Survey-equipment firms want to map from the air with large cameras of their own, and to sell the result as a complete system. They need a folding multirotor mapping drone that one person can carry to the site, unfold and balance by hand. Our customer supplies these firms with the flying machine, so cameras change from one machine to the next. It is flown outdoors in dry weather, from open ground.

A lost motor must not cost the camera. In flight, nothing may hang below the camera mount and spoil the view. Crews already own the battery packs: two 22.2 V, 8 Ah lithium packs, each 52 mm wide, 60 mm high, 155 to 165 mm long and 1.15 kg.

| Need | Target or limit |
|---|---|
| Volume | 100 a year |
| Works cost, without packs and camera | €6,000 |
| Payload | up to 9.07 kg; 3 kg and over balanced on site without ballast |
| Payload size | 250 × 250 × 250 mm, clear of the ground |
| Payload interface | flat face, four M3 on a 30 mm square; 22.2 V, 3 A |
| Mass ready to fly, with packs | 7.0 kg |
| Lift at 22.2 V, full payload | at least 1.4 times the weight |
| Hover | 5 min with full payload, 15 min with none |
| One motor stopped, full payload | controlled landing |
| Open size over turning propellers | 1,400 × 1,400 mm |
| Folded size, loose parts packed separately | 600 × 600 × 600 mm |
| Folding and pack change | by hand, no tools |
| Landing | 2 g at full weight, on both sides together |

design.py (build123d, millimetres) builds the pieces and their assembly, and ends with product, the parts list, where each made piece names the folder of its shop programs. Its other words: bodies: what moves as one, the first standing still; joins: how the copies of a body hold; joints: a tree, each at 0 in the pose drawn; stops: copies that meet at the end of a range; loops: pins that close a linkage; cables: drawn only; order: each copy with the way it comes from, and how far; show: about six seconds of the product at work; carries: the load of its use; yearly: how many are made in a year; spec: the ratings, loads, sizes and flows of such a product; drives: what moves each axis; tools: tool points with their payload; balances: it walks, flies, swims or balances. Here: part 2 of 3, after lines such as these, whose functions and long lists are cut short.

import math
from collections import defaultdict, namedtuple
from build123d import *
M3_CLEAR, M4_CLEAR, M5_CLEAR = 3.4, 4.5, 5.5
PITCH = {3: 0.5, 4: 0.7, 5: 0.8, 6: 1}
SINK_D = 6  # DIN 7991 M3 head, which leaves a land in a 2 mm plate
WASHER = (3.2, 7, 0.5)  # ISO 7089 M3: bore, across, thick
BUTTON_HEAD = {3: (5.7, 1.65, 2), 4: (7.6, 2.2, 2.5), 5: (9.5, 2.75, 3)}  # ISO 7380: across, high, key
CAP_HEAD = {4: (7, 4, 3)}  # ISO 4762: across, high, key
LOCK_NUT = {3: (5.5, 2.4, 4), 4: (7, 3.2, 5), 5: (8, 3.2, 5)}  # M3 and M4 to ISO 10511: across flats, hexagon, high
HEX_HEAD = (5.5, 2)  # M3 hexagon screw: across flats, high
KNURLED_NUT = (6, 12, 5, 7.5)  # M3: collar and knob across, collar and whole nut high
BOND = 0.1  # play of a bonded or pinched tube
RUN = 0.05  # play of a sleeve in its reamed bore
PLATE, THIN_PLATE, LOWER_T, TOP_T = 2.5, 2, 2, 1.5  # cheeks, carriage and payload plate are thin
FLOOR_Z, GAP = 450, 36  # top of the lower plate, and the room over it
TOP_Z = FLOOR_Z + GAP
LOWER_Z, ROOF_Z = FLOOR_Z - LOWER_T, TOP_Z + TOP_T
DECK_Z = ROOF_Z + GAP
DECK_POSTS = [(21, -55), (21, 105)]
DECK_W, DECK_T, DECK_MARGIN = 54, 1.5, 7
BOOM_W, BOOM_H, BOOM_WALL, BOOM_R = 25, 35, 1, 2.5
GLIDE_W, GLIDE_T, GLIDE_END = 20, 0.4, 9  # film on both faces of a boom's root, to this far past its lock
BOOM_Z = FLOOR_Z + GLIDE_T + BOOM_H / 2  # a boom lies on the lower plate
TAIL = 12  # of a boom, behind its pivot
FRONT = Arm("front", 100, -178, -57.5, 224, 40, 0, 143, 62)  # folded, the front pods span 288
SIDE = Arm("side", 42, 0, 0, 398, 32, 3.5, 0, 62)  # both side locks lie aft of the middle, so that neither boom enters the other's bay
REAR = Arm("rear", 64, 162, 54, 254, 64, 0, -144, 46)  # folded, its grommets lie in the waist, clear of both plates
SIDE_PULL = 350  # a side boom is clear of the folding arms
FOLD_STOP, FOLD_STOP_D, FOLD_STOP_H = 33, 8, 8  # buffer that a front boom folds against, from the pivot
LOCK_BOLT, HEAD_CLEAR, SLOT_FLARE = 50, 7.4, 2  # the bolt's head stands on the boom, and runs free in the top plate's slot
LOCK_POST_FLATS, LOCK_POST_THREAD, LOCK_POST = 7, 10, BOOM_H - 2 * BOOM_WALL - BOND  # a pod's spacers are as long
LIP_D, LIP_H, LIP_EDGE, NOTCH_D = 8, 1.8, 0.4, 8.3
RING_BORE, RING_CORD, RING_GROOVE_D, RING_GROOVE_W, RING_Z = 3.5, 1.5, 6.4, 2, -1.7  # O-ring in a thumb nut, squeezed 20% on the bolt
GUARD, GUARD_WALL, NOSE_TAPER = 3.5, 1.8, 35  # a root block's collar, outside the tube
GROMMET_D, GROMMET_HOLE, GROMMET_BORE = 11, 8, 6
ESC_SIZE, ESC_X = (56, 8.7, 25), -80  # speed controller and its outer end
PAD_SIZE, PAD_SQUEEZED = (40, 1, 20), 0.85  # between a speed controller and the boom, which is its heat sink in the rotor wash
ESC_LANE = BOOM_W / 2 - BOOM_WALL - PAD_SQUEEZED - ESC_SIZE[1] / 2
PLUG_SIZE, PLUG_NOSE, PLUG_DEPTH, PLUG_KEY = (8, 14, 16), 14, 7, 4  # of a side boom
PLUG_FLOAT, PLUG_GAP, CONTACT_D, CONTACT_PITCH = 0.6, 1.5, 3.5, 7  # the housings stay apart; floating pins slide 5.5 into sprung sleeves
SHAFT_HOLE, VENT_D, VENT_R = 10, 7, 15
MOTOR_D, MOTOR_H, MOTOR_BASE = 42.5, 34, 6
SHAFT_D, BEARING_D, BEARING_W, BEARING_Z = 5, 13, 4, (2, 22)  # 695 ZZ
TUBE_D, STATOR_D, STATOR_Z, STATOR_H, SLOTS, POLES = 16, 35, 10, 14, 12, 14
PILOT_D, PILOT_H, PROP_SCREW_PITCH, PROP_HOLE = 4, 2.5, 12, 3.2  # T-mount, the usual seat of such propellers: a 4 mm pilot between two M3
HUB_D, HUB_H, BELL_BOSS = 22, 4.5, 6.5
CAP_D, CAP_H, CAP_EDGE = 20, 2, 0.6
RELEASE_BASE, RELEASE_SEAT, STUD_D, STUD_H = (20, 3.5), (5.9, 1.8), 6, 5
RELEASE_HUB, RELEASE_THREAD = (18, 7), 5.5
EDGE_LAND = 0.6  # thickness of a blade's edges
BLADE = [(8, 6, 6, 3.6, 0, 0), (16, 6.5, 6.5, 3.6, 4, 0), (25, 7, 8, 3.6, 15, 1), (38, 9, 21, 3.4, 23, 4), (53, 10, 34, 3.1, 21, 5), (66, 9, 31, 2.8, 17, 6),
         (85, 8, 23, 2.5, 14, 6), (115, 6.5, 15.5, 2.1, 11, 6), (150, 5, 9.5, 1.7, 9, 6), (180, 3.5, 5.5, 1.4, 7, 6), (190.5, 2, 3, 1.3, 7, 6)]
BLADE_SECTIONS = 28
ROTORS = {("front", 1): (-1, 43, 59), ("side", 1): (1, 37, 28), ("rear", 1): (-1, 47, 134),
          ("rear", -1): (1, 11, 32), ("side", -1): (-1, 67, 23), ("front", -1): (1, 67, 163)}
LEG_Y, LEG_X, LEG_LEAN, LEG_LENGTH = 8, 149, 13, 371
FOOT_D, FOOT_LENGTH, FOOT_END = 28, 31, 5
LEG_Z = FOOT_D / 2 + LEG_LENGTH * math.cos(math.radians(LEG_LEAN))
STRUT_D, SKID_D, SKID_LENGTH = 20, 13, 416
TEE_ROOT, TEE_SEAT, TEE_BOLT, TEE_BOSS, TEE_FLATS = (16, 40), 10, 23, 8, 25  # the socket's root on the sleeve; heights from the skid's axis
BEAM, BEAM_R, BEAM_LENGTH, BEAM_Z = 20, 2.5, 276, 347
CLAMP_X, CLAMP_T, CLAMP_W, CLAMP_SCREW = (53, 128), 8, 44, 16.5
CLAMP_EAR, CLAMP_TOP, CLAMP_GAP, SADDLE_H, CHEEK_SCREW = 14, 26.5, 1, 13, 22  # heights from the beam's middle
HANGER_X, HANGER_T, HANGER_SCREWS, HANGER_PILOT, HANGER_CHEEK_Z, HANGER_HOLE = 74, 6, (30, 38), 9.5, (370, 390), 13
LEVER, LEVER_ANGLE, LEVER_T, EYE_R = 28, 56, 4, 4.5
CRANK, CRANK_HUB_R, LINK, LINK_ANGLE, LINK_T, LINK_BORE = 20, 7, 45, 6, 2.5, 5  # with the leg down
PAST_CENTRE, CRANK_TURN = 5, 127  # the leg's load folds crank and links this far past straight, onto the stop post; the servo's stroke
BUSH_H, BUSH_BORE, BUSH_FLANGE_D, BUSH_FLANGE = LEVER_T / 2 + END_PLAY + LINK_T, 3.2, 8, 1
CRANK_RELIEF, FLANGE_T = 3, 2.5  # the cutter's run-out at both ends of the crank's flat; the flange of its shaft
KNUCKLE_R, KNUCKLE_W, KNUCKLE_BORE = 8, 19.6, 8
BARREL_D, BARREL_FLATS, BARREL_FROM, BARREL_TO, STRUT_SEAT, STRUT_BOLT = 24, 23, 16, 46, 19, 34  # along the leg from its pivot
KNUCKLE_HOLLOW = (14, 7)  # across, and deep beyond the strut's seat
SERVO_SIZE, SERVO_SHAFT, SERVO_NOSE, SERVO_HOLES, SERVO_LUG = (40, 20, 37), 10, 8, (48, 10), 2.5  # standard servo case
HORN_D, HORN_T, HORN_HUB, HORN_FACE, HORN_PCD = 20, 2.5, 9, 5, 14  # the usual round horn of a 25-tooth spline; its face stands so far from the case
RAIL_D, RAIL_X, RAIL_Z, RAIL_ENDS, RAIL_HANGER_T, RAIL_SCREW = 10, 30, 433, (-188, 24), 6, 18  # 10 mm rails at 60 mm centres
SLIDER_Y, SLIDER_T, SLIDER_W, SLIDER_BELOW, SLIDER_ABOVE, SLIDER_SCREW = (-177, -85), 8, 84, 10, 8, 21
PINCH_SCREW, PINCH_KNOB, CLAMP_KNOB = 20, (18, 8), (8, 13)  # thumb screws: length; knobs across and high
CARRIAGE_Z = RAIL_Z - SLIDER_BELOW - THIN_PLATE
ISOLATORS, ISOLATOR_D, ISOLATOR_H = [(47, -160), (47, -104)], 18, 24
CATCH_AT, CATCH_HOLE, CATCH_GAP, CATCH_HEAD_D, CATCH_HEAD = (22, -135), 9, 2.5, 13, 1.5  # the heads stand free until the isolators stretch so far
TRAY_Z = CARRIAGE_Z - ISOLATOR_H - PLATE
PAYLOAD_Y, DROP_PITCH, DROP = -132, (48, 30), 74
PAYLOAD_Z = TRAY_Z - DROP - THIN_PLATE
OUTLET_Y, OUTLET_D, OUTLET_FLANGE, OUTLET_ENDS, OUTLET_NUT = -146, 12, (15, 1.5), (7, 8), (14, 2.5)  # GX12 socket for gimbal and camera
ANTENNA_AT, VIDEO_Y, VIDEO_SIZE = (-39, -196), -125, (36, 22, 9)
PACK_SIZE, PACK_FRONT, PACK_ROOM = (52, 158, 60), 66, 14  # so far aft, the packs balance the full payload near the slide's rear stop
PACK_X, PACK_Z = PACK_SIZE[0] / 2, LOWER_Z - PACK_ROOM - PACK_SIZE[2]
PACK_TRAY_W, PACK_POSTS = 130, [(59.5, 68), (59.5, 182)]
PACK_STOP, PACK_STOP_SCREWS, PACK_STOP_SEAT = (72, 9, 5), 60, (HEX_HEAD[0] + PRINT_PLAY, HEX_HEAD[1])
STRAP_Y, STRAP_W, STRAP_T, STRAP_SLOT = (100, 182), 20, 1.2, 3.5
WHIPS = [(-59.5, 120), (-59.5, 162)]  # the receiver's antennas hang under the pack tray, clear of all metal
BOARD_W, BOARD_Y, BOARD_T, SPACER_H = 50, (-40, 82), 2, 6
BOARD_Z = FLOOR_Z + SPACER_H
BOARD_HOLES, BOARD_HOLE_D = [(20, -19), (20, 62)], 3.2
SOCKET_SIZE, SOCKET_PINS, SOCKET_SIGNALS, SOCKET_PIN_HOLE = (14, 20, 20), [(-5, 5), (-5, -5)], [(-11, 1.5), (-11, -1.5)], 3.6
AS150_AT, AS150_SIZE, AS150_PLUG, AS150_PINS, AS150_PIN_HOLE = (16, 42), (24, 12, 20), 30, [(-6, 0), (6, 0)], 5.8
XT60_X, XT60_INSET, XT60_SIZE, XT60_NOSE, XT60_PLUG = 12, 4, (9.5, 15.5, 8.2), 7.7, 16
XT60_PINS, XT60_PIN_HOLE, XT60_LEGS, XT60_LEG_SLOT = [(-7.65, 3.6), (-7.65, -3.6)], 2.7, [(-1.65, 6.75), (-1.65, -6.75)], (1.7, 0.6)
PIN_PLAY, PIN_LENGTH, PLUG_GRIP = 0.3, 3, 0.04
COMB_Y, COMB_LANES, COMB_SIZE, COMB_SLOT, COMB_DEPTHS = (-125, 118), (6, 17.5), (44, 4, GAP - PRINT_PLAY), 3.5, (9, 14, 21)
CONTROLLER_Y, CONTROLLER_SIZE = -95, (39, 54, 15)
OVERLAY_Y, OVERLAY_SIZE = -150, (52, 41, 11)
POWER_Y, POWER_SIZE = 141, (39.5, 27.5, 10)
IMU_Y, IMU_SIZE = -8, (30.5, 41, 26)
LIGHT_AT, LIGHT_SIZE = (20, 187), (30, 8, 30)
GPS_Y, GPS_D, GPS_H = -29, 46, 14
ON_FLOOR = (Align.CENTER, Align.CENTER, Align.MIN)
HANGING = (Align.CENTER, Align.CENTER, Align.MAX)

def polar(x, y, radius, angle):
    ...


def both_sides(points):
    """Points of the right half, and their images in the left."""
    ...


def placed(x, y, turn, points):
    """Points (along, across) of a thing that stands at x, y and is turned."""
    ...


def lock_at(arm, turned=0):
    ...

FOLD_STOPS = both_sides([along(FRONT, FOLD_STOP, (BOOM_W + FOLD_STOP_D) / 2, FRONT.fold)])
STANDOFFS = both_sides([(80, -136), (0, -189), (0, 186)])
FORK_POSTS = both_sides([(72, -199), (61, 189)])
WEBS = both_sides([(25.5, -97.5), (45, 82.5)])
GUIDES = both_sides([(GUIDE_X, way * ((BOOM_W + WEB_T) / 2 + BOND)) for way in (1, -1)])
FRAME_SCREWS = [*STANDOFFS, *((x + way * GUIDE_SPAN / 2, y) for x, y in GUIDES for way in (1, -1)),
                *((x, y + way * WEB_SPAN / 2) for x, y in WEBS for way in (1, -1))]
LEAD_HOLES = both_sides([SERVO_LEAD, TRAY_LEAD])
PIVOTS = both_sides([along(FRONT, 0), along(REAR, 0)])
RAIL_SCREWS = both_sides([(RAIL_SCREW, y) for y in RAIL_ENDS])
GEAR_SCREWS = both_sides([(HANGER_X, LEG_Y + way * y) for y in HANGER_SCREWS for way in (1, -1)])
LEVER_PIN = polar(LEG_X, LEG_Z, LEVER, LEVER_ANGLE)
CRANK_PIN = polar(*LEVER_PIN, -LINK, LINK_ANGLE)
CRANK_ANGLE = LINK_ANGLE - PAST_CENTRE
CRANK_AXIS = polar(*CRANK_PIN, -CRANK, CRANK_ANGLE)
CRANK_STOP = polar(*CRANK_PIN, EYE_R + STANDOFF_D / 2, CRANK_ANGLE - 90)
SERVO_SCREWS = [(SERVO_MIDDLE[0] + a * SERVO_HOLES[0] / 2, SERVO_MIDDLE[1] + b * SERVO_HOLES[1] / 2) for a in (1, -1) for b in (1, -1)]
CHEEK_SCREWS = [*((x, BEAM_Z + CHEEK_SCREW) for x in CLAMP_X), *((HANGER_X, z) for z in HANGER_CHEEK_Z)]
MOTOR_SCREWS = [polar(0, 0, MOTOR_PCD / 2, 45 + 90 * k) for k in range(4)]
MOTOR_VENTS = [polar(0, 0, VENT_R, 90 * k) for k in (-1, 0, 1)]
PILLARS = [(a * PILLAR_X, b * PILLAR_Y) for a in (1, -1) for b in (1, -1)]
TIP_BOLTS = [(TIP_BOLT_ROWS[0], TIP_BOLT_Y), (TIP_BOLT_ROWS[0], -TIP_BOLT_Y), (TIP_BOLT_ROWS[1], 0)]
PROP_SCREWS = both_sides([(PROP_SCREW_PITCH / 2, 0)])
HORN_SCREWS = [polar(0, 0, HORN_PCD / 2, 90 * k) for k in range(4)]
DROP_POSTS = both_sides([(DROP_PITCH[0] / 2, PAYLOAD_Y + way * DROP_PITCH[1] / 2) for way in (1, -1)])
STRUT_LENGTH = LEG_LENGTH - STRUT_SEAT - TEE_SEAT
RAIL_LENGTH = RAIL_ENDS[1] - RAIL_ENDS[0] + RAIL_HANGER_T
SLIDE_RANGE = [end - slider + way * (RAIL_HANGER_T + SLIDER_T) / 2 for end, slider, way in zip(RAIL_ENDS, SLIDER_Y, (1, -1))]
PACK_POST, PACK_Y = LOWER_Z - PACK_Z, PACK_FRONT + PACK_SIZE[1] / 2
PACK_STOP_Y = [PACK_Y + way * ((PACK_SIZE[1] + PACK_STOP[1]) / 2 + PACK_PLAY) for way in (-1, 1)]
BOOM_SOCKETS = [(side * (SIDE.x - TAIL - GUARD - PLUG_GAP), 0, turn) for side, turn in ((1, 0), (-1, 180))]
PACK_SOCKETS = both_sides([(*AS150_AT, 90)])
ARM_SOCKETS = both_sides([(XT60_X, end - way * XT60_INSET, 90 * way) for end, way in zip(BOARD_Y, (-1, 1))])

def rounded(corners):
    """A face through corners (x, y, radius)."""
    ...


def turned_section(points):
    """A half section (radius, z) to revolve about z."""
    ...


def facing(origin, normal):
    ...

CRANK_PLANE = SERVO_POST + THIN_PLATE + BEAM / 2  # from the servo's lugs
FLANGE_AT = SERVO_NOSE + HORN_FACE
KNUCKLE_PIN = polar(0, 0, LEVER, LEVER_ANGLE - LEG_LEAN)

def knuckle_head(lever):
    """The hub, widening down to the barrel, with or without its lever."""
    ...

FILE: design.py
def make_knuckle():
    """Turns about z on the leg's sleeve; the strut's barrel points along -y."""
    with BuildPart() as knuckle:
        extrude(knuckle_head(lever=False), KNUCKLE_W / 2, both=True)
        extrude(knuckle_head(lever=True), LEVER_T / 2, both=True)
        with BuildSketch(Plane.XZ.offset(BARREL_FROM)):
            Circle(BARREL_D / 2)
            Rectangle(2 * BARREL_D, BARREL_FLATS, mode=Mode.INTERSECT)
        extrude(amount=BARREL_TO - BARREL_FROM)
        with Locations(facing((0, -BARREL_TO, 0), (0, -1, 0))):
            CounterSinkHole((STRUT_D + BOND) / 2, (STRUT_D + BOND) / 2 + 0.4, BARREL_TO - STRUT_SEAT, 90)
            Hole(KNUCKLE_HOLLOW[0] / 2, BARREL_TO - STRUT_SEAT + KNUCKLE_HOLLOW[1])
        Hole(KNUCKLE_BORE / 2)
        with Locations(KNUCKLE_PIN):
            Hole(LINK_BORE / 2)
        with Locations((0, -STRUT_BOLT)):
            Hole(M3_CLEAR / 2)
    return knuckle.part


# ================================================================ bought: propellers and their fittings
def blade_row(radius):
    """The blade's sizes at any radius, on curves through its rows that never overshoot them."""
    rates = [[(v - u) / (b[0] - a[0]) for u, v in zip(a, b)] for a, b in zip(BLADE, BLADE[1:])]
    slopes = [rates[0], *([2 * p * q / (p + q) if p * q > 0 else 0 for p, q in zip(a, b)] for a, b in zip(rates, rates[1:])), rates[-1]]
    k = max(i for i, row in enumerate(BLADE[:-1]) if row[0] <= radius)
    step = BLADE[k + 1][0] - BLADE[k][0]
    t = (radius - BLADE[k][0]) / step
    return [(1 + 2 * t) * (1 - t) ** 2 * a + t * (1 - t) ** 2 * step * p + t * t * (3 - 2 * t) * b + t * t * (t - 1) * step * q
            for a, b, p, q in zip(BLADE[k], BLADE[k + 1], slopes[k], slopes[k + 1])]


def chord_point(radius, sense, share, rise=0.0):
    """A point over a blade's cambered middle line, that share of the chord behind the leading edge."""
    _, ahead, behind, _, angle, camber = blade_row(radius)
    arch = 4 * share * (1 - share) * (ahead + behind) * camber / 100
    y, z = polar(0, rise + arch, ahead - share * (ahead + behind), angle)
    return Vector(radius, sense * y, z)


def blade_section(radius, sense):
    swell = blade_row(radius)[3] - EDGE_LAND
    foil = [(0, 0), (0.12, 0.66), (0.35, 1), (0.68, 0.68), (1, 0)]  # share of the chord, share of the thickness
    back, face = ([chord_point(radius, sense, s, way * (EDGE_LAND + swell * h) / 2) for s, h in foil] for way in (1, -1))
    knots = [s for s, _ in foil]
    return Face(Wire([Edge.make_spline(back, parameters=knots), Edge.make_line(back[-1], face[-1]),
                      Edge.make_spline(face, parameters=knots), Edge.make_line(face[0], back[0])]))


def blade_radii():
    return [BLADE[0][0] + (BLADE[-1][0] - BLADE[0][0]) * k / (BLADE_SECTIONS - 1) for k in range(BLADE_SECTIONS)]


def propeller(sense):
    """Two blades on a flat hub; sense 1 turns anticlockwise seen from above."""
    with BuildPart() as prop:
        blade = loft([blade_section(radius, sense) for radius in blade_radii()], mode=Mode.PRIVATE)
        Cylinder(HUB_D / 2, HUB_H, rotation=(0, 0, 90))
        with PolarLocations(0, 2):
            add(blade)
        Hole(PILOT_D / 2)
        with Locations(*PROP_SCREWS):
            Hole(PROP_HOLE / 2)
    return prop.part


def make_propeller_ccw():
    return propeller(1)


def make_propeller_cw():
    return propeller(-1)


def make_propeller_cap():
    """The cover plate under a propeller's two screws."""
    with BuildPart() as cap:
        Cylinder(CAP_D / 2, CAP_H, align=ON_FLOOR)
        chamfer(cap.edges().sort_by(Axis.Z)[-1], CAP_EDGE)
        Hole(PILOT_D / 2)
        with Locations(*PROP_SCREWS):
            Hole(PROP_HOLE / 2)
    return cap.part


def make_release_base():
    """Stays screwed to the motor."""
    across, high = RELEASE_BASE
    with BuildPart() as base:
        revolve(turned_section([(0, PILOT_H + BOND), (PILOT_D / 2, PILOT_H + BOND), (PILOT_D / 2, 0), (across / 2, 0), (across / 2, high), (STUD_D / 2, high),
                                (STUD_D / 2, high + STUD_H - 0.5), (STUD_D / 2 - 0.5, high + STUD_H), (0, high + STUD_H)]), Axis.Z)
        with Locations(*((x, y, high) for x, y in PROP_SCREWS)):
            CounterBoreHole(PROP_HOLE / 2, RELEASE_SEAT[0] / 2, RELEASE_SEAT[1])
    return base.part


def make_release_hub():
    """Stays screwed to the propeller."""
    across, high = RELEASE_HUB
    with BuildPart() as hub:
        revolve(turned_section([(0, RELEASE_THREAD), (STUD_D / 2, RELEASE_THREAD), (STUD_D / 2, 0), (across / 2, 0), (across / 2, high), ((PILOT_D - RUN) / 2, high),
                                ((PILOT_D - RUN) / 2, high + PILOT_H), (0, high + PILOT_H)]), Axis.Z)
        with Locations(*PROP_SCREWS):
            Hole(1.5)
    return hub.part


# ================================================================ distribution board
def make_distribution_board():
    front, rear = BOARD_Y
    with BuildPart() as board:
        with BuildSketch():
            with Locations((0, (front + rear) / 2)):
                RectangleRounded(BOARD_W, rear - front, 3)
        extrude(amount=BOARD_T)
        with Locations(*both_sides(BOARD_HOLES)):
            Hole(BOARD_HOLE_D / 2)
        for sockets, pins, hole in ((PACK_SOCKETS, AS150_PINS, AS150_PIN_HOLE), (BOOM_SOCKETS, SOCKET_PINS, SOCKET_PIN_HOLE), (ARM_SOCKETS, XT60_PINS, XT60_PIN_HOLE)):
            with Locations(*(pin for socket in sockets for pin in placed(*socket, pins))):
                Hole(hole / 2)
        with BuildSketch():
            with Locations(*(leg for socket in ARM_SOCKETS for leg in placed(*socket, XT60_LEGS))):
                SlotOverall(*XT60_LEG_SLOT, rotation=90)
        extrude(amount=BOARD_T, mode=Mode.SUBTRACT)
    return board.part


# ================================================================ bought: the outrunner motor, from its mounting face up
def make_motor_base():
    rim, tube, seat = MOTOR_D / 2 - 0.5, TUBE_D / 2, BEARING_D / 2
    low, high = BEARING_Z[0] + BEARING_W, BEARING_Z[1]
    with BuildPart() as base:
        revolve(turned_section([(seat, 0), (rim - 2, 0), (rim, 2), (rim, MOTOR_BASE), (tube, MOTOR_BASE), (tube, high + BEARING_W), (seat, high + BEARING_W),
                                (seat, high), (seat - 1, high), (seat - 1, low), (seat, low)]), Axis.Z)
        with Locations(*MOTOR_SCREWS):
            Hole(1.5)
        with Locations(*MOTOR_VENTS):
            Hole(VENT_D / 2)
    return base.part


def make_motor_stator():
    with BuildPart() as stator:
        with BuildSketch(Plane.XY.offset(STATOR_Z)):
            Circle(TUBE_D / 2 + 2)
            with PolarLocations(STATOR_D / 2 - 0.8, SLOTS):
                Rectangle(1, 7)
            Circle(TUBE_D / 2, mode=Mode.SUBTRACT)
            with PolarLocations(13.2, SLOTS):
                Rectangle(7, 2)
        extrude(amount=STATOR_H)
        with BuildSketch(Plane.XY.offset(STATOR_Z - 3)):  # coils
            with PolarLocations(13.2, SLOTS):
                Trapezoid(7.6, 5.6, 76, rotation=90)
        extrude(amount=STATOR_H + 7)
    return stator.part


def make_motor_bearing():
    with BuildPart() as bearing:
        Cylinder(BEARING_D / 2, BEARING_W, align=ON_FLOOR)
        Hole(SHAFT_D / 2)
    return bearing.part


def make_motor_bell():
    rim, shaft, pilot, top = MOTOR_D / 2, SHAFT_D / 2 - 0.02, (PILOT_D - RUN) / 2, BEARING_Z[1] + BEARING_W
    boss = MOTOR_H - BELL_BOSS
    with BuildPart() as bell:
        revolve(turned_section([(0, 0.3), (shaft, 0.3), (shaft, 1.25), (2, 1.25), (2, 2), (shaft, 2), (shaft, top), (3.5, top), (3.5, boss), (9, boss),
                                (9, 30), (17, 29.2), (rim - 1.5, 26), (rim - 1.5, MOTOR_BASE + 1), (rim, MOTOR_BASE + 1), (rim, 27), (18, 31), (HUB_D / 2, 32),
                                (HUB_D / 2, MOTOR_H), (pilot, MOTOR_H), (pilot, MOTOR_H + PILOT_H - 0.3), (pilot - 0.3, MOTOR_H + PILOT_H),
                                (0, MOTOR_H + PILOT_H)]), Axis.Z)
        with Locations(*PROP_SCREWS):
            Hole(1.5)
        with BuildSketch(Plane.XY.offset(STATOR_Z)):  # magnets
            with PolarLocations(STATOR_D / 2 + 1.5, POLES):
                Rectangle(2.2, 6.5)
        extrude(amount=STATOR_H)
        with BuildSketch(Plane.XY.offset(STATOR_Z + STATOR_H + 1)):  # vents
            with PolarLocations(16.8, 6):
                RectangleRounded(10.5, 11, 4)
        extrude(amount=10, mode=Mode.SUBTRACT)
    return bell.part


def make_motor_clip():
    with BuildPart() as clip:
        with BuildSketch(Plane.XY.offset(BEARING_Z[0] - 0.7)):
            Circle(3.8)
            Circle(2, mode=Mode.SUBTRACT)
            Rectangle(5, 3, align=(Align.MIN, Align.CENTER), mode=Mode.SUBTRACT)
        extrude(amount=0.7)
    return clip.part


# ================================================================ bought: other units
def case(size, radius=3):
    """A cased unit, standing on z = 0."""
    with BuildPart() as unit:
        with BuildSketch():
            RectangleRounded(size[0], size[1], radius)
        extrude(amount=size[2])
        chamfer(unit.faces().sort_by(Axis.Z)[-1].edges(), 0.8)
    return unit.part


def make_gps():
    with BuildPart() as puck:
        Cylinder(GPS_D / 2, GPS_H - 1, align=ON_FLOOR)
        fillet(puck.edges().sort_by(Axis.Z)[-1], 2)
    return puck.part


def make_gps_lid():
    with BuildPart() as lid:
        with Locations((0, 0, GPS_H - 1)):
            Cylinder(GPS_D / 2 - 3, 1, align=ON_FLOOR)
    return lid.part


def make_servo():
    """Shaft along z; the lugs bear on z = 0."""
    length, width, height = SERVO_SIZE
    with BuildPart() as servo:
        with BuildSketch(Plane.XY.offset(SERVO_NOSE)):
            with Locations((length / 2 - SERVO_SHAFT, 0)):
                RectangleRounded(length, width, 2)
        extrude(amount=-height)
        with Locations((length / 2 - SERVO_SHAFT, 0)):
            Box(SERVO_HOLES[0] + 7, width - 2, SERVO_LUG, align=HANGING)
            with GridLocations(*SERVO_HOLES, 2, 2):
                Hole(M3_CLEAR / 2)
        with Locations((0, 0, SERVO_NOSE)):
            Hole(3, 6)
    return servo.part


def make_servo_horn():
    """The servo's output: its short spline, with the round horn that comes screwed on it."""
    with BuildPart() as horn:
        revolve(turned_section([(0, SERVO_NOSE - 5.8), (2.97, SERVO_NOSE - 5.8), (2.97, SERVO_NOSE + 0.5), (HORN_HUB / 2, SERVO_NOSE + 0.5), (HORN_HUB / 2, FLANGE_AT - HORN_T),
                                (HORN_D / 2, FLANGE_AT - HORN_T), (HORN_D / 2, FLANGE_AT), (0, FLANGE_AT)]), Axis.Z)
        with Locations(*HORN_SCREWS):
            Hole(1.5)
    return horn.part


def keyed_nose(play=0):
    """Section of a boom plug's nose: square, with one corner off."""
    half, key = PLUG_NOSE / 2 + play, PLUG_KEY + 0.6 * play
    return rounded([(half, -half, 0), (half, half - key, 0), (half - key, half, 0), (-half, half, 0), (-half, -half, 0)])


def make_boom_plug():
    with BuildPart() as plug:
        Box(*PLUG_SIZE, align=(Align.MIN, Align.CENTER, Align.CENTER))
        with BuildSketch(Plane.YZ):
            add(keyed_nose())
        extrude(amount=-PLUG_DEPTH)
        chamfer(plug.faces().sort_by(Axis.X)[0].edges(), 0.8)
        with BuildSketch(Plane.YZ):  # its sleeves
            with GridLocations(CONTACT_PITCH, 0, 2, 1):
                Circle(CONTACT_D / 2)
        extrude(amount=-PLUG_DEPTH, mode=Mode.SUBTRACT)
    return plug.part


def make_boom_socket():
    with BuildPart() as socket:
        Box(*SOCKET_SIZE, align=(Align.MAX, Align.CENTER, Align.MIN))
        with BuildSketch(Plane.YZ):
            with Locations((0, BOOM_Z - BOARD_Z - BOARD_T)):
                add(keyed_nose(PLUG_FLOAT))
        extrude(amount=-PLUG_DEPTH, mode=Mode.SUBTRACT)
        with BuildSketch(Plane.YZ.offset(-PLUG_DEPTH)):  # its pins, shrouded
            with Locations((0, BOOM_Z - BOARD_Z - BOARD_T)):
                with GridLocations(CONTACT_PITCH, 0, 2, 1):
                    Circle(CONTACT_D / 2)
        extrude(amount=PLUG_DEPTH)
        with Locations(*SOCKET_PINS):
            Cylinder((SOCKET_PIN_HOLE - PIN_PLAY) / 2, PIN_LENGTH, align=HANGING)
    return socket.part


def poles(length, width, less=0):
    """Section of a two-pole connector: square at plus (-x), round at minus."""
    x, y = (length - less) / 2, (width - less) / 2
    return rounded([(-x, -y, 1 - less / 4), (x, -y, 0.9 * y), (x, y, 0.9 * y), (-x, y, 1 - less / 4)])


def make_pack_socket():
    length, width, height = AS150_SIZE
    with BuildPart() as socket:
        extrude(poles(length, width), -height)
        with BuildSketch(Plane.XY.offset(-height)):
            add(poles(length, width, 2))
        extrude(amount=height / 2, mode=Mode.SUBTRACT)
        with Locations(*AS150_PINS):
            Cylinder((AS150_PIN_HOLE - PIN_PLAY) / 2, PIN_LENGTH, align=ON_FLOOR)
    return socket.part


def make_pack_plug():
    length, width, height = AS150_SIZE
    with BuildPart() as plug:
        extrude(poles(length, width), -AS150_PLUG)
        extrude(poles(length, width, 2 - PLUG_GRIP), height / 2 - 0.2)
    return plug.part


XT60_FACE = Plane((0, 0, XT60_SIZE[2] / 2), x_dir=(0, -1, 0), z_dir=(1, 0, 0))


def make_arm_socket():
    """Two contacts and two mounting legs are soldered through the board."""
    length, width, height = XT60_SIZE
    with BuildPart() as socket:
        Box(*XT60_SIZE, align=(Align.MAX, Align.CENTER, Align.MIN))
        fillet(socket.edges().filter_by(Axis.Z).group_by(Axis.X)[0], 4)
        with BuildSketch(XT60_FACE):
            add(poles(width, height, 1.7))
        extrude(amount=XT60_NOSE)
        with Locations(*XT60_PINS):
            Cylinder((XT60_PIN_HOLE - PIN_PLAY) / 2, PIN_LENGTH, align=HANGING)
        with Locations(*XT60_LEGS):
            Box(1.2, 0.4, PIN_LENGTH, align=HANGING)
    return socket.part


def make_arm_plug():
    _, width, height = XT60_SIZE
    with BuildPart() as plug:
        with BuildSketch(XT60_FACE):
            add(poles(width, height))
        extrude(amount=XT60_PLUG)
        with BuildSketch(XT60_FACE):
            add(poles(width, height, 1.7 + PLUG_GRIP))
        extrude(amount=XT60_NOSE + 0.2, mode=Mode.SUBTRACT)
    return plug.part


def make_payload_socket():
    """Its flange bears on z = 0; the keyed mouth points along z, the solder cups the other way."""
    (flange, thick), (front, back), body = OUTLET_FLANGE, OUTLET_ENDS, OUTLET_D / 2
    with BuildPart() as socket:
        revolve(turned_section([(0, -back), (body, -back), (body, 0), (flange / 2, 0), (flange / 2, thick), (body, thick), (body, front), (body - 1.3, front),
                                (body - 1.3, 0), (0, 0)]), Axis.Z)
        with PolarLocations(2.6, 6):
            Cylinder(0.5, front - 1.5, align=ON_FLOOR)
        with Locations((0, body - 1.3)):
            Cylinder(0.7, front, align=ON_FLOOR)
    return socket.part


def make_socket_nut():
    with BuildPart() as nut:
        with BuildSketch():
            RegularPolygon(OUTLET_NUT[0] / 2, 6, major_radius=False)
        extrude(amount=OUTLET_NUT[1])
        Hole(OUTLET_D / 2)
    return nut.part


def make_thermal_pad():
    with BuildPart() as pad:
        Box(*PAD_SIZE)
    return pad.part


def make_o_ring():
    with BuildPart() as ring:
        Torus((RING_BORE + RING_CORD) / 2, RING_CORD / 2)
    return ring.part


def make_strap():
    """Round both packs and the tray under them; it stays in the tray's slots, and closes underneath."""
    width, height = 2 * PACK_SIZE[0], PACK_SIZE[2] + PLATE
    with BuildPart() as strap:
        with BuildSketch(Plane.XZ):
            with Locations((0, height / 2 - PLATE)):
                RectangleRounded(width + 2 * STRAP_T, height + 2 * STRAP_T, STRAP_T)
                Rectangle(width, height, mode=Mode.SUBTRACT)
        extrude(amount=STRAP_W / 2, both=True)
    return strap.part


def grommet(panel):
    lip, neck, bore = GROMMET_D / 2, GROMMET_HOLE / 2, GROMMET_BORE / 2
    with BuildPart() as ring:
        revolve(turned_section([(bore, 1), (lip - 0.5, 1), (lip, 0), (neck, 0), (neck, -panel), (neck + 0.6, -panel), (neck, -panel - 1), (bore, -panel - 1)]), Axis.Z)
    return ring.part


def make_grommet():
    return grommet(BOOM_WALL)


def make_plate_grommet():
    return grommet(LOWER_T)


def make_isolator():
    with BuildPart() as isolator:
        Cylinder(6, ISOLATOR_H, align=ON_FLOOR)
        with Locations((0, 0, ISOLATOR_H / 2)):
            Sphere(ISOLATOR_D / 2)
        with Locations((0, 0, ISOLATOR_H), facing((0, 0, 0), (0, 0, -1))):
            Hole(1.5, 7)
    return isolator.part


def make_skid_cap():
    """Its bore's floor lies at z = 0; the skid comes from -z."""
    rim, bore, mouth = FOOT_D / 2, SKID_D / 2 - 0.1, FOOT_END - FOOT_LENGTH
    with BuildPart() as cap:
        revolve(turned_section([(0, 0), (bore, 0), (bore, mouth), (rim, mouth), (rim, FOOT_END), (0, FOOT_END)]), Axis.Z)
        fillet(cap.edges().filter_by(GeomType.CIRCLE).group_by(SortBy.RADIUS)[-1], 4)
        with Locations(*((0, 0, mouth + FOOT_LENGTH * k / 3) for k in (1, 2))):
            Torus(rim, 1, mode=Mode.SUBTRACT)
    return cap.part


def make_antenna():
    with BuildPart() as whip:
        revolve(turned_section([(0, 3), (2.5, 3), (2.5, 0), (1.65, 0), (1.65, -5), (1.2, -38), (0, -38)]), Axis.Z)
    return whip.part


def make_button_screw(d, length):
    across, high, key = BUTTON_HEAD[d]
    with BuildPart() as screw:
        with BuildSketch(Plane.XZ):
            with BuildLine():
                Polyline((key * 0.65, high), (0, high), (0, -length), (d / 2, -length), (d / 2, 0), (across / 2, 0), (across / 2, 0.15 * high))
                RadiusArc((across / 2, 0.15 * high), (key * 0.65, high), -d)
            make_face()
        revolve(axis=Axis.Z)
        with BuildSketch(Plane.XY.offset(high)):
            RegularPolygon(key / 2, 6, major_radius=False)
        extrude(amount=-0.6 * high, mode=Mode.SUBTRACT)
    return screw.part


def make_cap_screw(d, length):
    across, high, key = CAP_HEAD[d]
    with BuildPart() as screw:
        revolve(turned_section([(0, high), (across / 2 - 0.3, high), (across / 2, high - 0.3), (across / 2, 0), (d / 2, 0), (d / 2, -length), (0, -length)]), Axis.Z)
        with BuildSketch(Plane.XY.offset(high)):
            RegularPolygon(key / 2, 6, major_radius=False)
        extrude(amount=-0.55 * high, mode=Mode.SUBTRACT)
    return screw.part


def make_flush_screw(length):
    with BuildPart() as screw:
        revolve(turned_section([(0, 0), (SINK_D / 2, 0), (1.5, 1.5 - SINK_D / 2), (1.5, -length), (0, -length)]), Axis.Z)
        with BuildSketch():
            RegularPolygon(1, 6, major_radius=False)
        extrude(amount=-1.3, mode=Mode.SUBTRACT)
    return screw.part


def make_washer():
    bore, across, thick = WASHER
    with BuildPart() as washer:
        Cylinder(across / 2, thick, align=ON_FLOOR)
        Hole(bore / 2)
    return washer.part


def make_lock_nut(d):
    flats, hexagon, high = LOCK_NUT[d]
    with BuildPart() as nut:
        with BuildSketch():
            RegularPolygon(flats / 2, 6, major_radius=False)
        extrude(amount=hexagon)
        Cylinder(flats / 2 - 0.2, high, align=ON_FLOOR)
        Hole(d / 2)
    return nut.part


def make_hexagon_screw(length):
    flats, high = HEX_HEAD
    with BuildPart() as screw:
        with BuildSketch():
            RegularPolygon(flats / 2, 6, major_radius=False)
        extrude(amount=high)
        Cylinder(1.5, length, align=HANGING)
    return screw.part


def make_knurled_nut():
    """Its collar bears on z = 0."""
    collar, knob, neck, high = KNURLED_NUT
    with BuildPart() as nut:
        revolve(turned_section([(1.5, 0), (collar / 2, 0), (collar / 2, neck), (knob / 2, neck), (knob / 2, high), (1.5, high)]), Axis.Z)
    return nut.part


def make_thumb_screw(length, across, high):
    with BuildPart() as screw:
        revolve(turned_section([(0, high), (across / 2 - 1, high), (across / 2, high - 1), (across / 2, 0), (2, 0), (2, -length), (0, -length)]), Axis.Z)
    return screw.part


# ================================================================ where each copy sits, on which body, and when it is fitted
UP, DOWN = (0, 0, 1), (0, 0, -1)
FLIP = Rot(180, 0, 0)
HAND = {1: "right", -1: "left"}
places, bodies = defaultdict(list), defaultdict(list, frame=[])
joins, joints, stops, loops, drives, cables, order = [], [], [], [], [], [], []


def place(piece, location, body="frame"):
    places[piece].append(location)
    name = f"{piece}-{len(places[piece])}"
    bodies[body].append(name)
    return name


def fit(steps, piece, locations, body="frame", way=None, travel=30):
    """Places copies and adds their step; unless told, they come along their own z axis."""
    names = [place(piece, location, body) for location in locations]
    steps.append({"put": names, "from": list(way or axis_of(locations[0])), "travel": travel})
    return names


def fit_group(steps, name, own, way, travel):
    steps += [{"group": name, "steps": own}, {"put": ["@" + name], "from": list(way), "travel": travel}]


def join(how, names, *others):
    joins.extend([name, other, how] for name in names for other in others)


def axis_of(location, axis=UP):
    return (location * Pos(*axis)).position - location.position


def level(points, z, way=UP):
    return [Pos(x, y, z) * (FLIP if way == DOWN else Rot()) for x, y in points]


def arm_place(arm, side):
    return Pos(side * arm.x, arm.y, BOOM_Z) * Rot(0, 0, arm.heading if side > 0 else 180 - arm.heading)


def arm_name(arm, side):
    return f"{arm.name} {HAND[side]} arm"


def rotor_name(arm, side, up):
    return f"{arm.name} {HAND[side]} {'upper' if up > 0 else 'lower'} rotor"


def propeller_name(arm, side):
    return f"{arm.name} {HAND[side]} lower propeller"


def handed(piece, arm, side):
    """A lower propeller's quick release has the thread that its drag tightens."""
    return piece if ROTORS[arm.name, side][0] > 0 else piece + " LH"


def pod_face(arm, side, up):
    """On the boom's top or bottom at the motors' axis, z pointing away from the boom."""
    return arm_place(arm, side) * Pos(arm.length, 0, up * BOOM_H / 2) * (Rot() if up > 0 else FLIP)


def rotor_place(arm, side, up):
    """On the motor's mounting face, x along the blades."""
    seat = (pod_face(arm, side, up) * Pos(0, 0, PLATE)).position
    return Pos(seat) * Rot(0, 0, ROTORS[arm.name, side][1 if up > 0 else 2]) * (Rot() if up > 0 else FLIP)


def motor_group(arm, side, up):
    """A motor, screwed to its plate."""
    body, rotor, face, steps = arm_name(arm, side), rotor_name(arm, side, up), pod_face(arm, side, up), []
    seat, turning = face * Pos(0, 0, PLATE), rotor_place(arm, side, up)
    fit(steps, "Motor plate", [face], body)
    base, stator, bell = place("Motor base", seat, body), place("Motor stator", seat, body), place("Motor bell", turning, rotor)
    inside = [*(place("Motor bearing", seat * Pos(0, 0, z), body) for z in BEARING_Z), place("Motor clip", turning, rotor)]
    steps.append({"put": [base, stator, bell, *inside], "from": list(axis_of(face)), "travel": 20})
    fit(steps, "Screw M3x8", [face * at for at in level(MOTOR_SCREWS, 0, DOWN)], body)
    joints.append({"name": rotor, "type": "hinge", "on": body, "moves": rotor, "at": list(seat.position), "axis": [0, 0, up * ROTORS[arm.name, side][0]]})
    drives.append({"joint": rotor, "by": [stator, bell], "rated": 0.4, "peak": 0.7, "speed": 43000})
    return steps

def arm_group(arm, side):
    """A boom with its speed controllers, inserts, lock bolt and motor pod."""
    body, root, steps = arm_name(arm, side), arm_place(arm, side), []
    tip, outward = root * Pos(arm.length, 0, 0), axis_of(root, (1, 0, 0))
    keyed = root * FLIP if arm.key and side < 0 else root  # the left side boom is the right one turned over
    lock = root * Pos(arm.lock, side * arm.key, 0)
    tube, = fit(steps, f"{arm.name.title()} boom", [keyed], body)
    carrier, with_post = [], []
    block = fit(with_post, f"{arm.name.title()} root block", [keyed], body)
    fit(with_post, "Lock post", [lock * Pos(0, 0, BOOM_H / 2 - BOOM_WALL - LOCK_POST)], body, travel=40)
    fit_group(steps, body + " root block", with_post, -outward, TAIL + arm.lock + 20)
    insert, = fit(carrier, "Tip insert", [tip], body)
    fit(carrier, "Tip spacer", [tip * at for at in level(TIP_BOLTS, BOOM_H / 2 - BOOM_WALL - LOCK_POST)], body, travel=40)
    middle = tip * Pos(ESC_X - ESC_SIZE[0] / 2, 0, 0)
    sponge = fit(carrier, "Pressure pad", [middle * Rot(90, 0, 0)], body)
    join("press", sponge, insert)
    for way in (1, -1):  # they are pinched together on the sponge as they enter the tube
        lane, aside = middle * Pos(0, way * ESC_LANE, 0), axis_of(root, (0, way, 0))
        controller = fit(carrier, "Speed controller", [lane * Pos(0, 0, -ESC_SIZE[2] / 2)], body, aside)
        join("glue", controller, *sponge)
        join("glue", fit(carrier, "Thermal pad", [lane * Pos(0, way * (ESC_SIZE[1] + PAD_SIZE[1]) / 2, 0)], body, aside), *controller)
    fit_group(steps, body + " speed controllers", carrier, outward, 130)
    if arm.fold:
        join("glue", block, tube)
    else:  # only the lock bolt holds this block: without it, plug, leads, speed controllers and tip insert draw out at the root together
        join("glue", fit(steps, "Boom plug", [root * Pos(-TAIL - GUARD, 0, 0)], body, -outward), *block)
    for up in (1, -1):
        join("glue", fit(steps, f"{arm.name.title()} glide strip", [Pos(0, 0, up * (BOOM_H + GLIDE_T) / 2) * keyed], body, (0, 0, up)), tube)
        join("snap", fit(steps, "Grommet", [pod_face(arm, side, up) * Pos(-arm.grommet, 0, 0)], body), tube)
    bolt, = fit(steps, "Screw M4x50", [lock * Pos(0, 0, BOOM_H / 2)], body, travel=LOCK_BOLT + 5)
    for up in (-1, 1):
        face, motor = pod_face(arm, side, up), motor_group(arm, side, up)
        screws = [face * at for at in level(PILLARS, PLATE)]
        if up < 0:
            fit(motor, "Pillar", [tip * at for at in level(PILLARS, -BOOM_H / 2)], body)
            fit(motor, "Screw M3x8", screws, body)
        fit_group(steps, rotor_name(arm, side, up) + " motor", motor, axis_of(face), 50)
        if up > 0:
            fit(steps, "Screw M3x8", screws, body)
        fit(steps, "Washer M3", [face * at for at in level(TIP_BOLTS, PLATE)], body)
        fit(steps, "Screw M3x10", [face * at for at in level(TIP_BOLTS, PLATE + WASHER[2])], body)
    return steps, tube, bolt


def fit_lock(arm, side, bolt):
    """The thumb nut, which clamps the lower plate to the boom."""
    lock, own = f"{arm.name} {HAND[side]} lock", []
    x, y = lock_at(arm)
    seat, engaged = Pos(side * x, y, LOWER_Z), LOCK_BOLT - BOOM_H - GLIDE_T - LOWER_T + LIP_H
    fit(own, "Thumb nut", [seat], lock)
    ring = place("O-ring", seat * Pos(0, 0, RING_Z), lock)
    own.append({"put": [ring], "in_place": "threaded"})
    way = [[0, 0, -engaged - 1], *([[side * 20, 0, 0], [0, -80, 0]] if arm is SIDE else [])]
    order.extend([{"group": lock, "steps": own}, {"put": ["@" + lock], "path": way}])
    joints.append({"name": lock, "type": "screw", "on": arm_name(arm, side), "moves": lock, "at": list(seat.position), "axis": [0, 0, -1], "pitch": PITCH[4],
                   "range": [0, 360 * math.ceil(engaged / PITCH[4])], "comes_out": True, "holds_by": [ring, bolt]})


# To fold it: pull the side booms, park the payload, spin the forks' lower propellers off by hand, set the upper ones along their booms,
# and swing in the rear arms and then the front ones.
UNLOCKED, PARKED = 4 * 360, 40  # the lip is clear of its notch; the folded rear motors lie between the isolators
TAKEN_OFF = {("front", 1): 90, ("front", -1): 110, ("rear", 1): 135, ("rear", -1): 160}  # turns, until each propeller is out of the way
STOWED, WAITING = {"front": (0, 102), "rear": (0, 90)}, -90  # upper and lower blades to their boom; the front upper ones while the rear arms swing


def stowed(arm, side, up, angle):
    """A rotor's name, and the turn that brings its blades to an angle with its boom, given for the right side."""
    sense, *drawn = ROTORS[arm.name, side]
    return rotor_name(arm, side, up), (side * arm.heading - drawn[up < 0]) * up * sense % 180 + side * angle * up * sense


def blades_for(arm, side):
    """The fork rotors of one side, as they are set for this arm's fold."""
    blades = dict(stowed(fork, side, up, angle) for fork in (FRONT, REAR) for up, angle in zip((1, -1), STOWED[fork.name]))
    return blades if arm is FRONT else {**blades, **dict([stowed(FRONT, side, 1, WAITING)])}


def propellers_off(side):
    return {propeller_name(fork, side): 360 * TAKEN_OFF[fork.name, side] for fork in (FRONT, REAR)}


def add_fold(arm, side, tube, bolt):
    hand, name = HAND[side], f"{arm.name} {HAND[side]} fold"
    after = {f"side {hand} lock": UNLOCKED, f"side {hand} boom": SIDE_PULL, f"{arm.name} {hand} lock": UNLOCKED, "payload slide": PARKED,
             **propellers_off(side), **blades_for(arm, side)}
    joints.append({"name": name, "type": "hinge", "on": "frame", "moves": arm_name(arm, side), "at": [side * arm.x, arm.y, BOOM_Z],
                   "axis": [0, 0, side * math.copysign(1, arm.fold)], "range": [0, abs(arm.fold)], "after": after})
    stops.append({"joint": name, "at": 0, "between": [bolt, "Top plate-1"]})
    stops.append({"joint": name, "at": abs(arm.fold), "between": [tube, f"Fold stop-{1 if side > 0 else 2}"] if arm is FRONT else [bolt, "Top plate-1"]})


def fit_propellers(arm, side):
    """Each is a plain propeller, top face up, under a cap and two screws: on its motor, or on a quick-release hub if it comes off for the fold."""
    sense = ROTORS[arm.name, side][0]
    for up in (1, -1):
        rotor, seat = rotor_name(arm, side, up), rotor_place(arm, side, up) * Pos(0, 0, MOTOR_H)
        body, steps, released = rotor, order, arm.fold and up < 0
        if released:
            body, steps = propeller_name(arm, side), []
            fit(order, handed("Release base", arm, side), [seat], rotor)
            fit(order, "Screw M3x8", [seat * at for at in level(PROP_SCREWS, RELEASE_BASE[1] - RELEASE_SEAT[1])], rotor)
            fit(steps, handed("Release hub", arm, side), [seat * Pos(0, 0, RELEASE_BASE[1])], body)
            seat *= Pos(0, 0, RELEASE_BASE[1] + RELEASE_HUB[1])
        fit(steps, "Propeller CCW" if up * sense > 0 else "Propeller CW", [seat * Pos(0, 0, HUB_H / 2) * (Rot() if up > 0 else FLIP)], body, (0, 0, up))
        fit(steps, "Propeller cap", [seat * Pos(0, 0, HUB_H)], body)
        fit(steps, "Screw M3x12", [seat * at for at in level(PROP_SCREWS, HUB_H + CAP_H)], body)
        if released:
            fit_group(order, body, steps, DOWN, 30)
            joints.append({"name": body, "type": "screw", "on": rotor, "moves": body, "at": list(seat.position), "axis": [0, 0, -sense], "pitch": sense * PITCH[STUD_D],
                           "range": [0, 360 * TAKEN_OFF[arm.name, side]], "comes_out": True})


def upright(side, x, z, y=0):
    """In a retract's plane, y behind its middle: x outward, y up."""
    return Location(Plane((side * x, LEG_Y + y, z), x_dir=(side, 0, 0), z_dir=(0, -side, 0)))


def across_gear(side, points, y, way):
    """Fasteners at (x, z) of a retract, heads toward way along y."""
    return [facing((side * x, LEG_Y + y, z), (0, way, 0)) for x, z in points]


def crosswise(x, z):
    """For an outline that stands across the gear beam."""
    return Location(Plane((x, LEG_Y, z), x_dir=(0, 1, 0), z_dir=(1, 0, 0)))


def leg_group(side):
    leg, steps = f"{HAND[side]} leg", []
    pivot = upright(side, LEG_X, LEG_Z) * Rot(0, 0, LEG_LEAN)
    down = axis_of(pivot, (0, -1, 0))
    foot = Location(Plane((pivot * Pos(0, -LEG_LENGTH, 0)).position, x_dir=Vector(0, 1, 0).cross(-down), z_dir=-down))
    knuckle, = fit(steps, "Knuckle", [pivot], leg)
    strut = fit(steps, "Strut", [foot * Pos(0, 0, STRUT_LENGTH / 2 + TEE_SEAT)], leg, down, 40)
    join("glue", strut, knuckle)
    fit(steps, "Screw M3x30", [pivot * Pos(0, -STRUT_BOLT, BARREL_FLATS / 2)], leg, travel=35)
    fit(steps, "Nut M3", [pivot * Pos(0, -STRUT_BOLT, -BARREL_FLATS / 2) * FLIP], leg)
    tee, = fit(steps, "Tee", [foot], leg, down, 50)
    join("glue", strut, tee)
    fit(steps, "Screw M3x30", [foot * facing((0, -TEE_FLATS / 2, TEE_BOLT), (0, -1, 0))], leg, travel=35)
    fit(steps, "Nut M3", [foot * facing((0, TEE_FLATS / 2, TEE_BOLT), (0, 1, 0))], leg)
    skid, = fit(steps, "Skid", [foot * Rot(90, 0, 0)], leg, travel=SKID_LENGTH / 2 + 30)
    join("glue", [skid], tee)
    for piece, way in (("Black skid cap", -1), ("Red skid cap", 1)):
        join("press", fit(steps, piece, [foot * facing((0, way * SKID_LENGTH / 2, 0), (0, way, 0))], leg, travel=40), skid)
    fit(steps, "Leg sleeve", [pivot * Pos(0, 0, -BEAM / 2)])
    return steps


def link_group(side, way):
    """One link with its two bushes, whose ends meet those of the other link in the middle."""
    body, steps = f"{HAND[side]} link", []
    link = fit(steps, "Link", [upright(side, *polar(*CRANK_PIN, LINK / 2, LINK_ANGLE), way * (BUSH_H - LINK_T / 2)) * Rot(0, 0, LINK_ANGLE)], body)
    join("glue", fit(steps, "Link bush", across_gear(side, [CRANK_PIN, LEVER_PIN], 0, way), body), *link)
    return steps


def cheek_group(side, piece, way):
    steps = []
    plate = fit(steps, piece, [upright(side, LEG_X, LEG_Z, way * (BEAM + THIN_PLATE) / 2)])
    join("glue", fit(steps, "Crank bush", across_gear(side, [CRANK_AXIS], way * BEAM / 2, -way)), *plate)
    return steps


def retract_group(side):
    """Crank, links and leg between two cheeks, and the servo behind them. The left servo turns the other way, on a channel of its own."""
    leg, crank, link = (f"{HAND[side]} {name}" for name in ("leg", "retract", "link"))
    outside, forward, back, steps = BEAM / 2 + THIN_PLATE, (0, -1, 0), (0, 1, 0), cheek_group(side, "Servo cheek", 1)
    fit(steps, "Servo post", across_gear(side, SERVO_SCREWS, outside, 1))
    fit(steps, "Screw M3x6", across_gear(side, SERVO_SCREWS, BEAM / 2, -1))
    stop, = fit(steps, "Stop post", across_gear(side, [CRANK_STOP], BEAM / 2, -1))
    fit(steps, "Screw M3x8", across_gear(side, [CRANK_STOP], outside, 1))
    fit(steps, "Gear hanger", [crosswise(side * HANGER_X, LOWER_Z)], way=forward, travel=70)
    blocks = fit(steps, "Beam block", [crosswise(side * x, BEAM_Z) for x in CLAMP_X], way=forward, travel=50)
    fit(steps, "Screw M3x8", across_gear(side, CHEEK_SCREWS, outside, 1))
    shaft = Location(Plane((side * CRANK_AXIS[0], LEG_Y + CRANK_PLANE, CRANK_AXIS[1]), x_dir=(side, 0, 0), z_dir=forward))
    output = shaft * Rot(0, 0, side * CRANK_ANGLE)
    servo, horn = place("Leg servo", shaft), place("Servo horn", output, crank)
    drive = [{"put": [servo, horn]}]
    fit(drive, "Crank shaft", [output * Pos(0, 0, FLANGE_AT)], crank)
    fit(drive, "Screw M3x6", [output * at for at in level(HORN_SCREWS, FLANGE_AT + FLANGE_T)], crank)
    fit_group(steps, leg + " servo", drive, back, 45)
    fit(steps, "Screw M3x6", across_gear(side, SERVO_SCREWS, CRANK_PLANE + SERVO_LUG, 1), travel=40)
    linkage = leg_group(side)
    fit_group(linkage, link + " behind", link_group(side, 1), back, 20)
    arm, = fit(linkage, "Crank", [upright(side, *CRANK_AXIS) * Rot(0, 0, CRANK_ANGLE)], crank, forward)
    fit_group(linkage, link + " in front", link_group(side, -1), forward, 20)
    fit(linkage, "Screw M3x16", across_gear(side, [CRANK_PIN, LEVER_PIN], BUSH_H + BUSH_FLANGE, 1), link)
    fit(linkage, "Nut M3", across_gear(side, [CRANK_PIN, LEVER_PIN], -BUSH_H - BUSH_FLANGE, -1), link)
    fit_group(steps, leg, linkage, forward, 40)
    fit_group(steps, leg + " cheek", cheek_group(side, "Front cheek", -1), forward, 30)
    fit(steps, "Screw M3x8", across_gear(side, CHEEK_SCREWS, -outside, -1))
    fit(steps, "Screw M3x8", across_gear(side, [CRANK_STOP], -outside, -1))
    fit(steps, "Screw M4x30", across_gear(side, [(LEG_X, LEG_Z)], -outside, -1), travel=35)
    fit(steps, "Nut M4", across_gear(side, [(LEG_X, LEG_Z)], outside, 1))

    def pin_at(point):
        return {"at": [side * point[0], LEG_Y, point[1]], "axis": [0, -side, 0]}

    joints.append({"name": crank, "type": "hinge", "on": "frame", "moves": crank, **pin_at(CRANK_AXIS), "range": [0, CRANK_TURN]})
    joints.append({"name": link, "type": "hinge", "on": crank, "moves": link, **pin_at(CRANK_PIN)})
    joints.append({"name": leg, "type": "hinge", "on": "frame", "moves": leg, **pin_at((LEG_X, LEG_Z))})
    stops.append({"joint": crank, "at": 0, "between": [arm, stop]})
    loops.append({"between": [link, leg], **pin_at(LEVER_PIN)})
    drives.append({"joint": crank, "by": [servo, horn], "rated": 1, "peak": 2, "speed": 300})
    return steps, blocks


def gear_group():
    steps = []
    beam, = fit(steps, "Gear beam", [Pos(0, LEG_Y, BEAM_Z)])
    for side in HAND:
        own, blocks = retract_group(side)
        steps += [{"group": f"{HAND[side]} retract", "steps": own}, {"put": [f"@{HAND[side]} retract"], "from": [side, 0, 0], "travel": 110}]
        saddles = fit(steps, "Beam saddle", [crosswise(side * x, BEAM_Z) for x in CLAMP_X], way=DOWN)
        fit(steps, "Thumb screw M4x25", level([(side * x, LEG_Y + way * CLAMP_SCREW) for x in CLAMP_X for way in (1, -1)], BEAM_Z - SADDLE_H, DOWN))
        join("clamp", blocks + saddles, beam)
    return steps


def payload_group():
    """The rails with the carriage, and the tray on its isolators."""
    body, steps, tray = "payload", [], []
    on_rails = [Pos(0, y, RAIL_Z) * Rot(90, 0, 0) for y in (*SLIDER_Y, *RAIL_ENDS)]
    fit(steps, "Carriage", [Pos(0, 0, CARRIAGE_Z)], body)
    sliders = fit(steps, "Slider", on_rails[:2], body, UP)
    fit(steps, "Screw M3x8", level(both_sides([(SLIDER_SCREW, y) for y in SLIDER_Y]), CARRIAGE_Z, DOWN), body)
    plate, = fit(tray, "Payload tray", [Pos(0, 0, TRAY_Z)], body)
    fit(tray, "Isolator", level(both_sides(ISOLATORS), TRAY_Z + PLATE), body)
    fit(tray, "Screw M3x8", level(both_sides(ISOLATORS), TRAY_Z, DOWN), body)
    fit(tray, "Drop post", level(DROP_POSTS, TRAY_Z - DROP), body, DOWN)
    fit(tray, "Screw M3x8", level(DROP_POSTS, TRAY_Z + PLATE), body)
    fit(tray, "Payload socket", level([(0, OUTLET_Y)], TRAY_Z, DOWN), body)
    fit(tray, "Socket nut", level([(0, OUTLET_Y)], TRAY_Z + PLATE), body)
    join("glue", fit(tray, "Video transmitter", [Pos(0, VIDEO_Y, TRAY_Z + PLATE)], body), plate)  # on foam tape
    join("glue", fit(tray, "Video antenna", [Pos(*ANTENNA_AT, TRAY_Z + PLATE)], body, travel=45), plate)  # its bulkhead nut holds it
    fit_group(steps, "tray", tray, DOWN, 40)
    fit(steps, "Screw M3x8", level(both_sides(ISOLATORS), CARRIAGE_Z + THIN_PLATE), body)
    fit(steps, "Catch post", level(both_sides([CATCH_AT]), TRAY_Z + PLATE), body, travel=40)
    fit(steps, "Screw M3x8", level(both_sides([CATCH_AT]), TRAY_Z, DOWN), body)
    fit(steps, "Payload plate", level([(0, PAYLOAD_Y)], PAYLOAD_Z, DOWN), body)
    fit(steps, "Flush screw M3x8", level(DROP_POSTS, PAYLOAD_Z, DOWN), body)
    rails = fit(steps, "Rail", [Pos(x, sum(RAIL_ENDS) / 2, RAIL_Z) * Rot(90, 0, 0) for x in (RAIL_X, -RAIL_X)], travel=RAIL_LENGTH)
    hangers = [fit(steps, "Rail hanger", [at], way=(0, way, 0))[0] for at, way in zip(on_rails[2:], (-1, 1))]
    join("glue", rails, *hangers)
    pinches = [fit(steps, "Thumb screw M4x20", [facing((side * (RAIL_X + RAIL_D / 2 + PINCH_SCREW), SLIDER_Y[0], RAIL_Z), (side, 0, 0))], body)[0] for side in HAND]
    joints.append({"name": "payload slide", "type": "slide", "on": "frame", "moves": body, "at": [0, sum(SLIDER_Y) / 2, RAIL_Z], "axis": [0, 1, 0],
                   "range": SLIDE_RANGE, "holds_by": [pinches[0], rails[0]]})
    stops.extend({"joint": "payload slide", "at": end, "between": [slider, hanger]} for end, slider, hanger in zip(SLIDE_RANGE, sliders, hangers))
    return steps


def turned(sockets, z):
    return [Pos(x, y, z) * Rot(0, 0, turn) for x, y, turn in sockets]


def board_group():
    steps = []
    board, = fit(steps, "Distribution board", [Pos(0, 0, BOARD_Z)])
    for piece, sockets in (("Boom socket", BOOM_SOCKETS), ("Arm socket", ARM_SOCKETS)):
        join("solder", fit(steps, piece, turned(sockets, BOARD_Z + BOARD_T)), board)
    join("solder", fit(steps, "Pack socket", turned(PACK_SOCKETS, BOARD_Z), way=DOWN), board)
    return steps


def lay_out():
    lower, = fit(order, "Lower plate", [Pos(0, 0, LOWER_Z)])
    join("snap", fit(order, "Plate grommet", level(LEAD_HOLES, FLOOR_Z)), lower)
    fit(order, "Standoff", level(STANDOFFS, FLOOR_Z))
    fit(order, "Boom guide", [Pos(x, y, FLOOR_Z + GAP / 2) * Rot(90, 0, 0) for x, y in GUIDES], way=UP)
    fit(order, "Frame web", [Pos(x, y, FLOOR_Z + GAP / 2) * Rot(90, 90, 0) for x, y in WEBS], way=UP)
    fit(order, "Screw M3x8", level(FRAME_SCREWS, LOWER_Z, DOWN))
    fit(order, "Fork post", level(FORK_POSTS, FLOOR_Z))
    fit(order, "Screw M4x8", level(FORK_POSTS, LOWER_Z, DOWN))
    fit(order, "Fold stop", level(FOLD_STOPS, FLOOR_Z))
    fit(order, "Screw M3x16", level(FOLD_STOPS, FLOOR_Z + FOLD_STOP_H))
    fit(order, "Nut M3", level(FOLD_STOPS, LOWER_Z, DOWN))
    fit(order, "Board spacer", level(both_sides(BOARD_HOLES), FLOOR_Z))
    fit(order, "Screw M3x16", level(both_sides(BOARD_HOLES), LOWER_Z, DOWN))
    fit_group(order, "payload slide", payload_group(), DOWN, 60)
    fit(order, "Screw M3x8", level(RAIL_SCREWS, FLOOR_Z))
    fit_group(order, "board", board_group(), UP, 60)
    fit(order, "Nut M3", level(both_sides(BOARD_HOLES), BOARD_Z + BOARD_T))
    for piece, at in (("Flight controller", (0, CONTROLLER_Y)), ("Telemetry overlay", (0, OVERLAY_Y)), ("Power unit", (0, POWER_Y)), ("Status light", LIGHT_AT)):
        join("glue", fit(order, piece, [Pos(*at, FLOOR_Z)], travel=45), lower)  # on foam tape
    join("glue", fit(order, "Cable clamp", level([(0, y) for y in COMB_Y], FLOOR_Z), travel=45), lower)
    fit(order, "Pack post", level(both_sides(PACK_POSTS), PACK_Z), way=DOWN)
    fit(order, "Flush screw M3x8", level(both_sides(PACK_POSTS), FLOOR_Z))
    fit_group(order, "landing gear", gear_group(), DOWN, 90)
    fit(order, "Flush screw M3x8", level(GEAR_SCREWS, FLOOR_Z))

    forks = []
    for arm in (FRONT, REAR):
        for side in HAND:
            steps, tube, bolt = arm_group(arm, side)
            fit(steps, "Pivot sleeve", level([(side * arm.x, arm.y)], FLOOR_Z), travel=40)
            fit_group(order, arm_name(arm, side), steps, UP, 100)
            forks.append((arm, side, tube, bolt))
    for k, socket in enumerate(turned(ARM_SOCKETS, BOARD_Z + BOARD_T), 1):
        plug = place("Arm plug", socket)
        order.append({"put": [plug], "path": [list(axis_of(socket, (XT60_NOSE + 1, 0, 0))), [0, 0, 40]]})
        join("press", [plug], f"Arm socket-{k}")  # its sprung contacts hold it
    roof = []
    top, = fit(roof, "Top plate", [Pos(0, 0, TOP_Z)])
    fit(roof, "Standoff", level(both_sides(DECK_POSTS), ROOF_Z))
    fit(roof, "Screw M3x8", level(both_sides(DECK_POSTS), TOP_Z, DOWN))
    join("glue", fit(roof, "Inertial unit", [Pos(0, IMU_Y, ROOF_Z)], travel=45), top)  # on foam tape
    fit_group(order, "top plate", roof, UP, 60)
    fit(order, "Screw M3x8", level(FRAME_SCREWS, ROOF_Z))
    fit(order, "Screw M4x8", level(FORK_POSTS, ROOF_Z))
    fit(order, "Screw M5x45", level(PIVOTS, LOWER_Z, DOWN), travel=50)
    fit(order, "Nut M5", level(PIVOTS, ROOF_Z))
    for arm, side, tube, bolt in forks:
        fit_lock(arm, side, bolt)
        add_fold(arm, side, tube, bolt)
    for side in HAND:
        steps, _, bolt = arm_group(SIDE, side)
        fit_group(order, arm_name(SIDE, side), steps, (side, 0, 0), SIDE_PULL)
        fit_lock(SIDE, side, bolt)
        name = f"side {HAND[side]} boom"
        joints.append({"name": name, "type": "slide", "on": "frame", "moves": arm_name(SIDE, side), "at": [side * SIDE.x, 0, BOOM_Z], "axis": [side, 0, 0],
                       "range": [0, SIDE_PULL], "comes_out": True, "after": {f"side {HAND[side]} lock": UNLOCKED}})
        stops.append({"joint": name, "at": 0, "between": [bolt, top]})
    deck, = fit(order, "Deck", [Pos(0, 0, DECK_Z)])
    fit(order, "Screw M3x8", level(both_sides(DECK_POSTS), DECK_Z + DECK_T))
    gps = [place(piece, Pos(0, GPS_Y, DECK_Z + DECK_T)) for piece in ("GPS", "GPS lid")]
    order.append({"put": gps, "from": list(UP), "travel": 20})
    join("glue", gps[:1], deck)  # on foam tape

    for arm in (FRONT, SIDE, REAR):
        for side in HAND:
            fit_propellers(arm, side)
    shelf = []
    pack_tray, = fit(shelf, "Pack tray", [Pos(0, 0, PACK_Z - PLATE)])
    kerb_screws = both_sides([(PACK_STOP_SCREWS / 2, y) for y in PACK_STOP_Y])
    fit(shelf, "Pack stop", level([(0, y) for y in PACK_STOP_Y], PACK_Z))
    fit(shelf, "Hexagon screw M3x12", level(kerb_screws, PACK_Z + PACK_STOP[2] - PACK_STOP_SEAT[1]))
    fit(shelf, "Washer M3", level(kerb_screws, PACK_Z - PLATE, DOWN))
    fit(shelf, "Nut M3", level(kerb_screws[:2], PACK_Z - PLATE - WASHER[2], DOWN))
    fit(shelf, "Thumb nut M3", level(kerb_screws[2:], PACK_Z - PLATE - WASHER[2], DOWN))  # the rear kerb moves by hand
    join("glue", fit(shelf, "Receiver antenna", level(WHIPS, PACK_Z), travel=45), pack_tray)  # their bulkhead nuts hold them
    fit_group(order, "pack tray", shelf, DOWN, 30)
    fit(order, "Screw M3x8", level(both_sides(PACK_POSTS), PACK_Z - PLATE, DOWN))
    packs = [place("Pack", Pos(side * PACK_X, PACK_Y, PACK_Z)) for side in HAND]
    order.extend({"put": [pack], "path": [[0, 0, PACK_STOP[2] + 0.5], [0, 220, 0]]} for pack in packs)
    straps = [place("Strap", Pos(0, y, PACK_Z)) for y in STRAP_Y]
    order.append({"put": straps, "in_place": "threaded"})
    join("tie", straps, *packs, pack_tray)  # drawn tight and closed by hook and loop
    for k, plug in enumerate(fit(order, "Pack plug", turned(PACK_SOCKETS, BOARD_Z - AS150_SIZE[2]), way=DOWN, travel=150), 1):
        join("press", [plug], f"Pack socket-{k}")  # its sprung contacts hold it


lay_out()
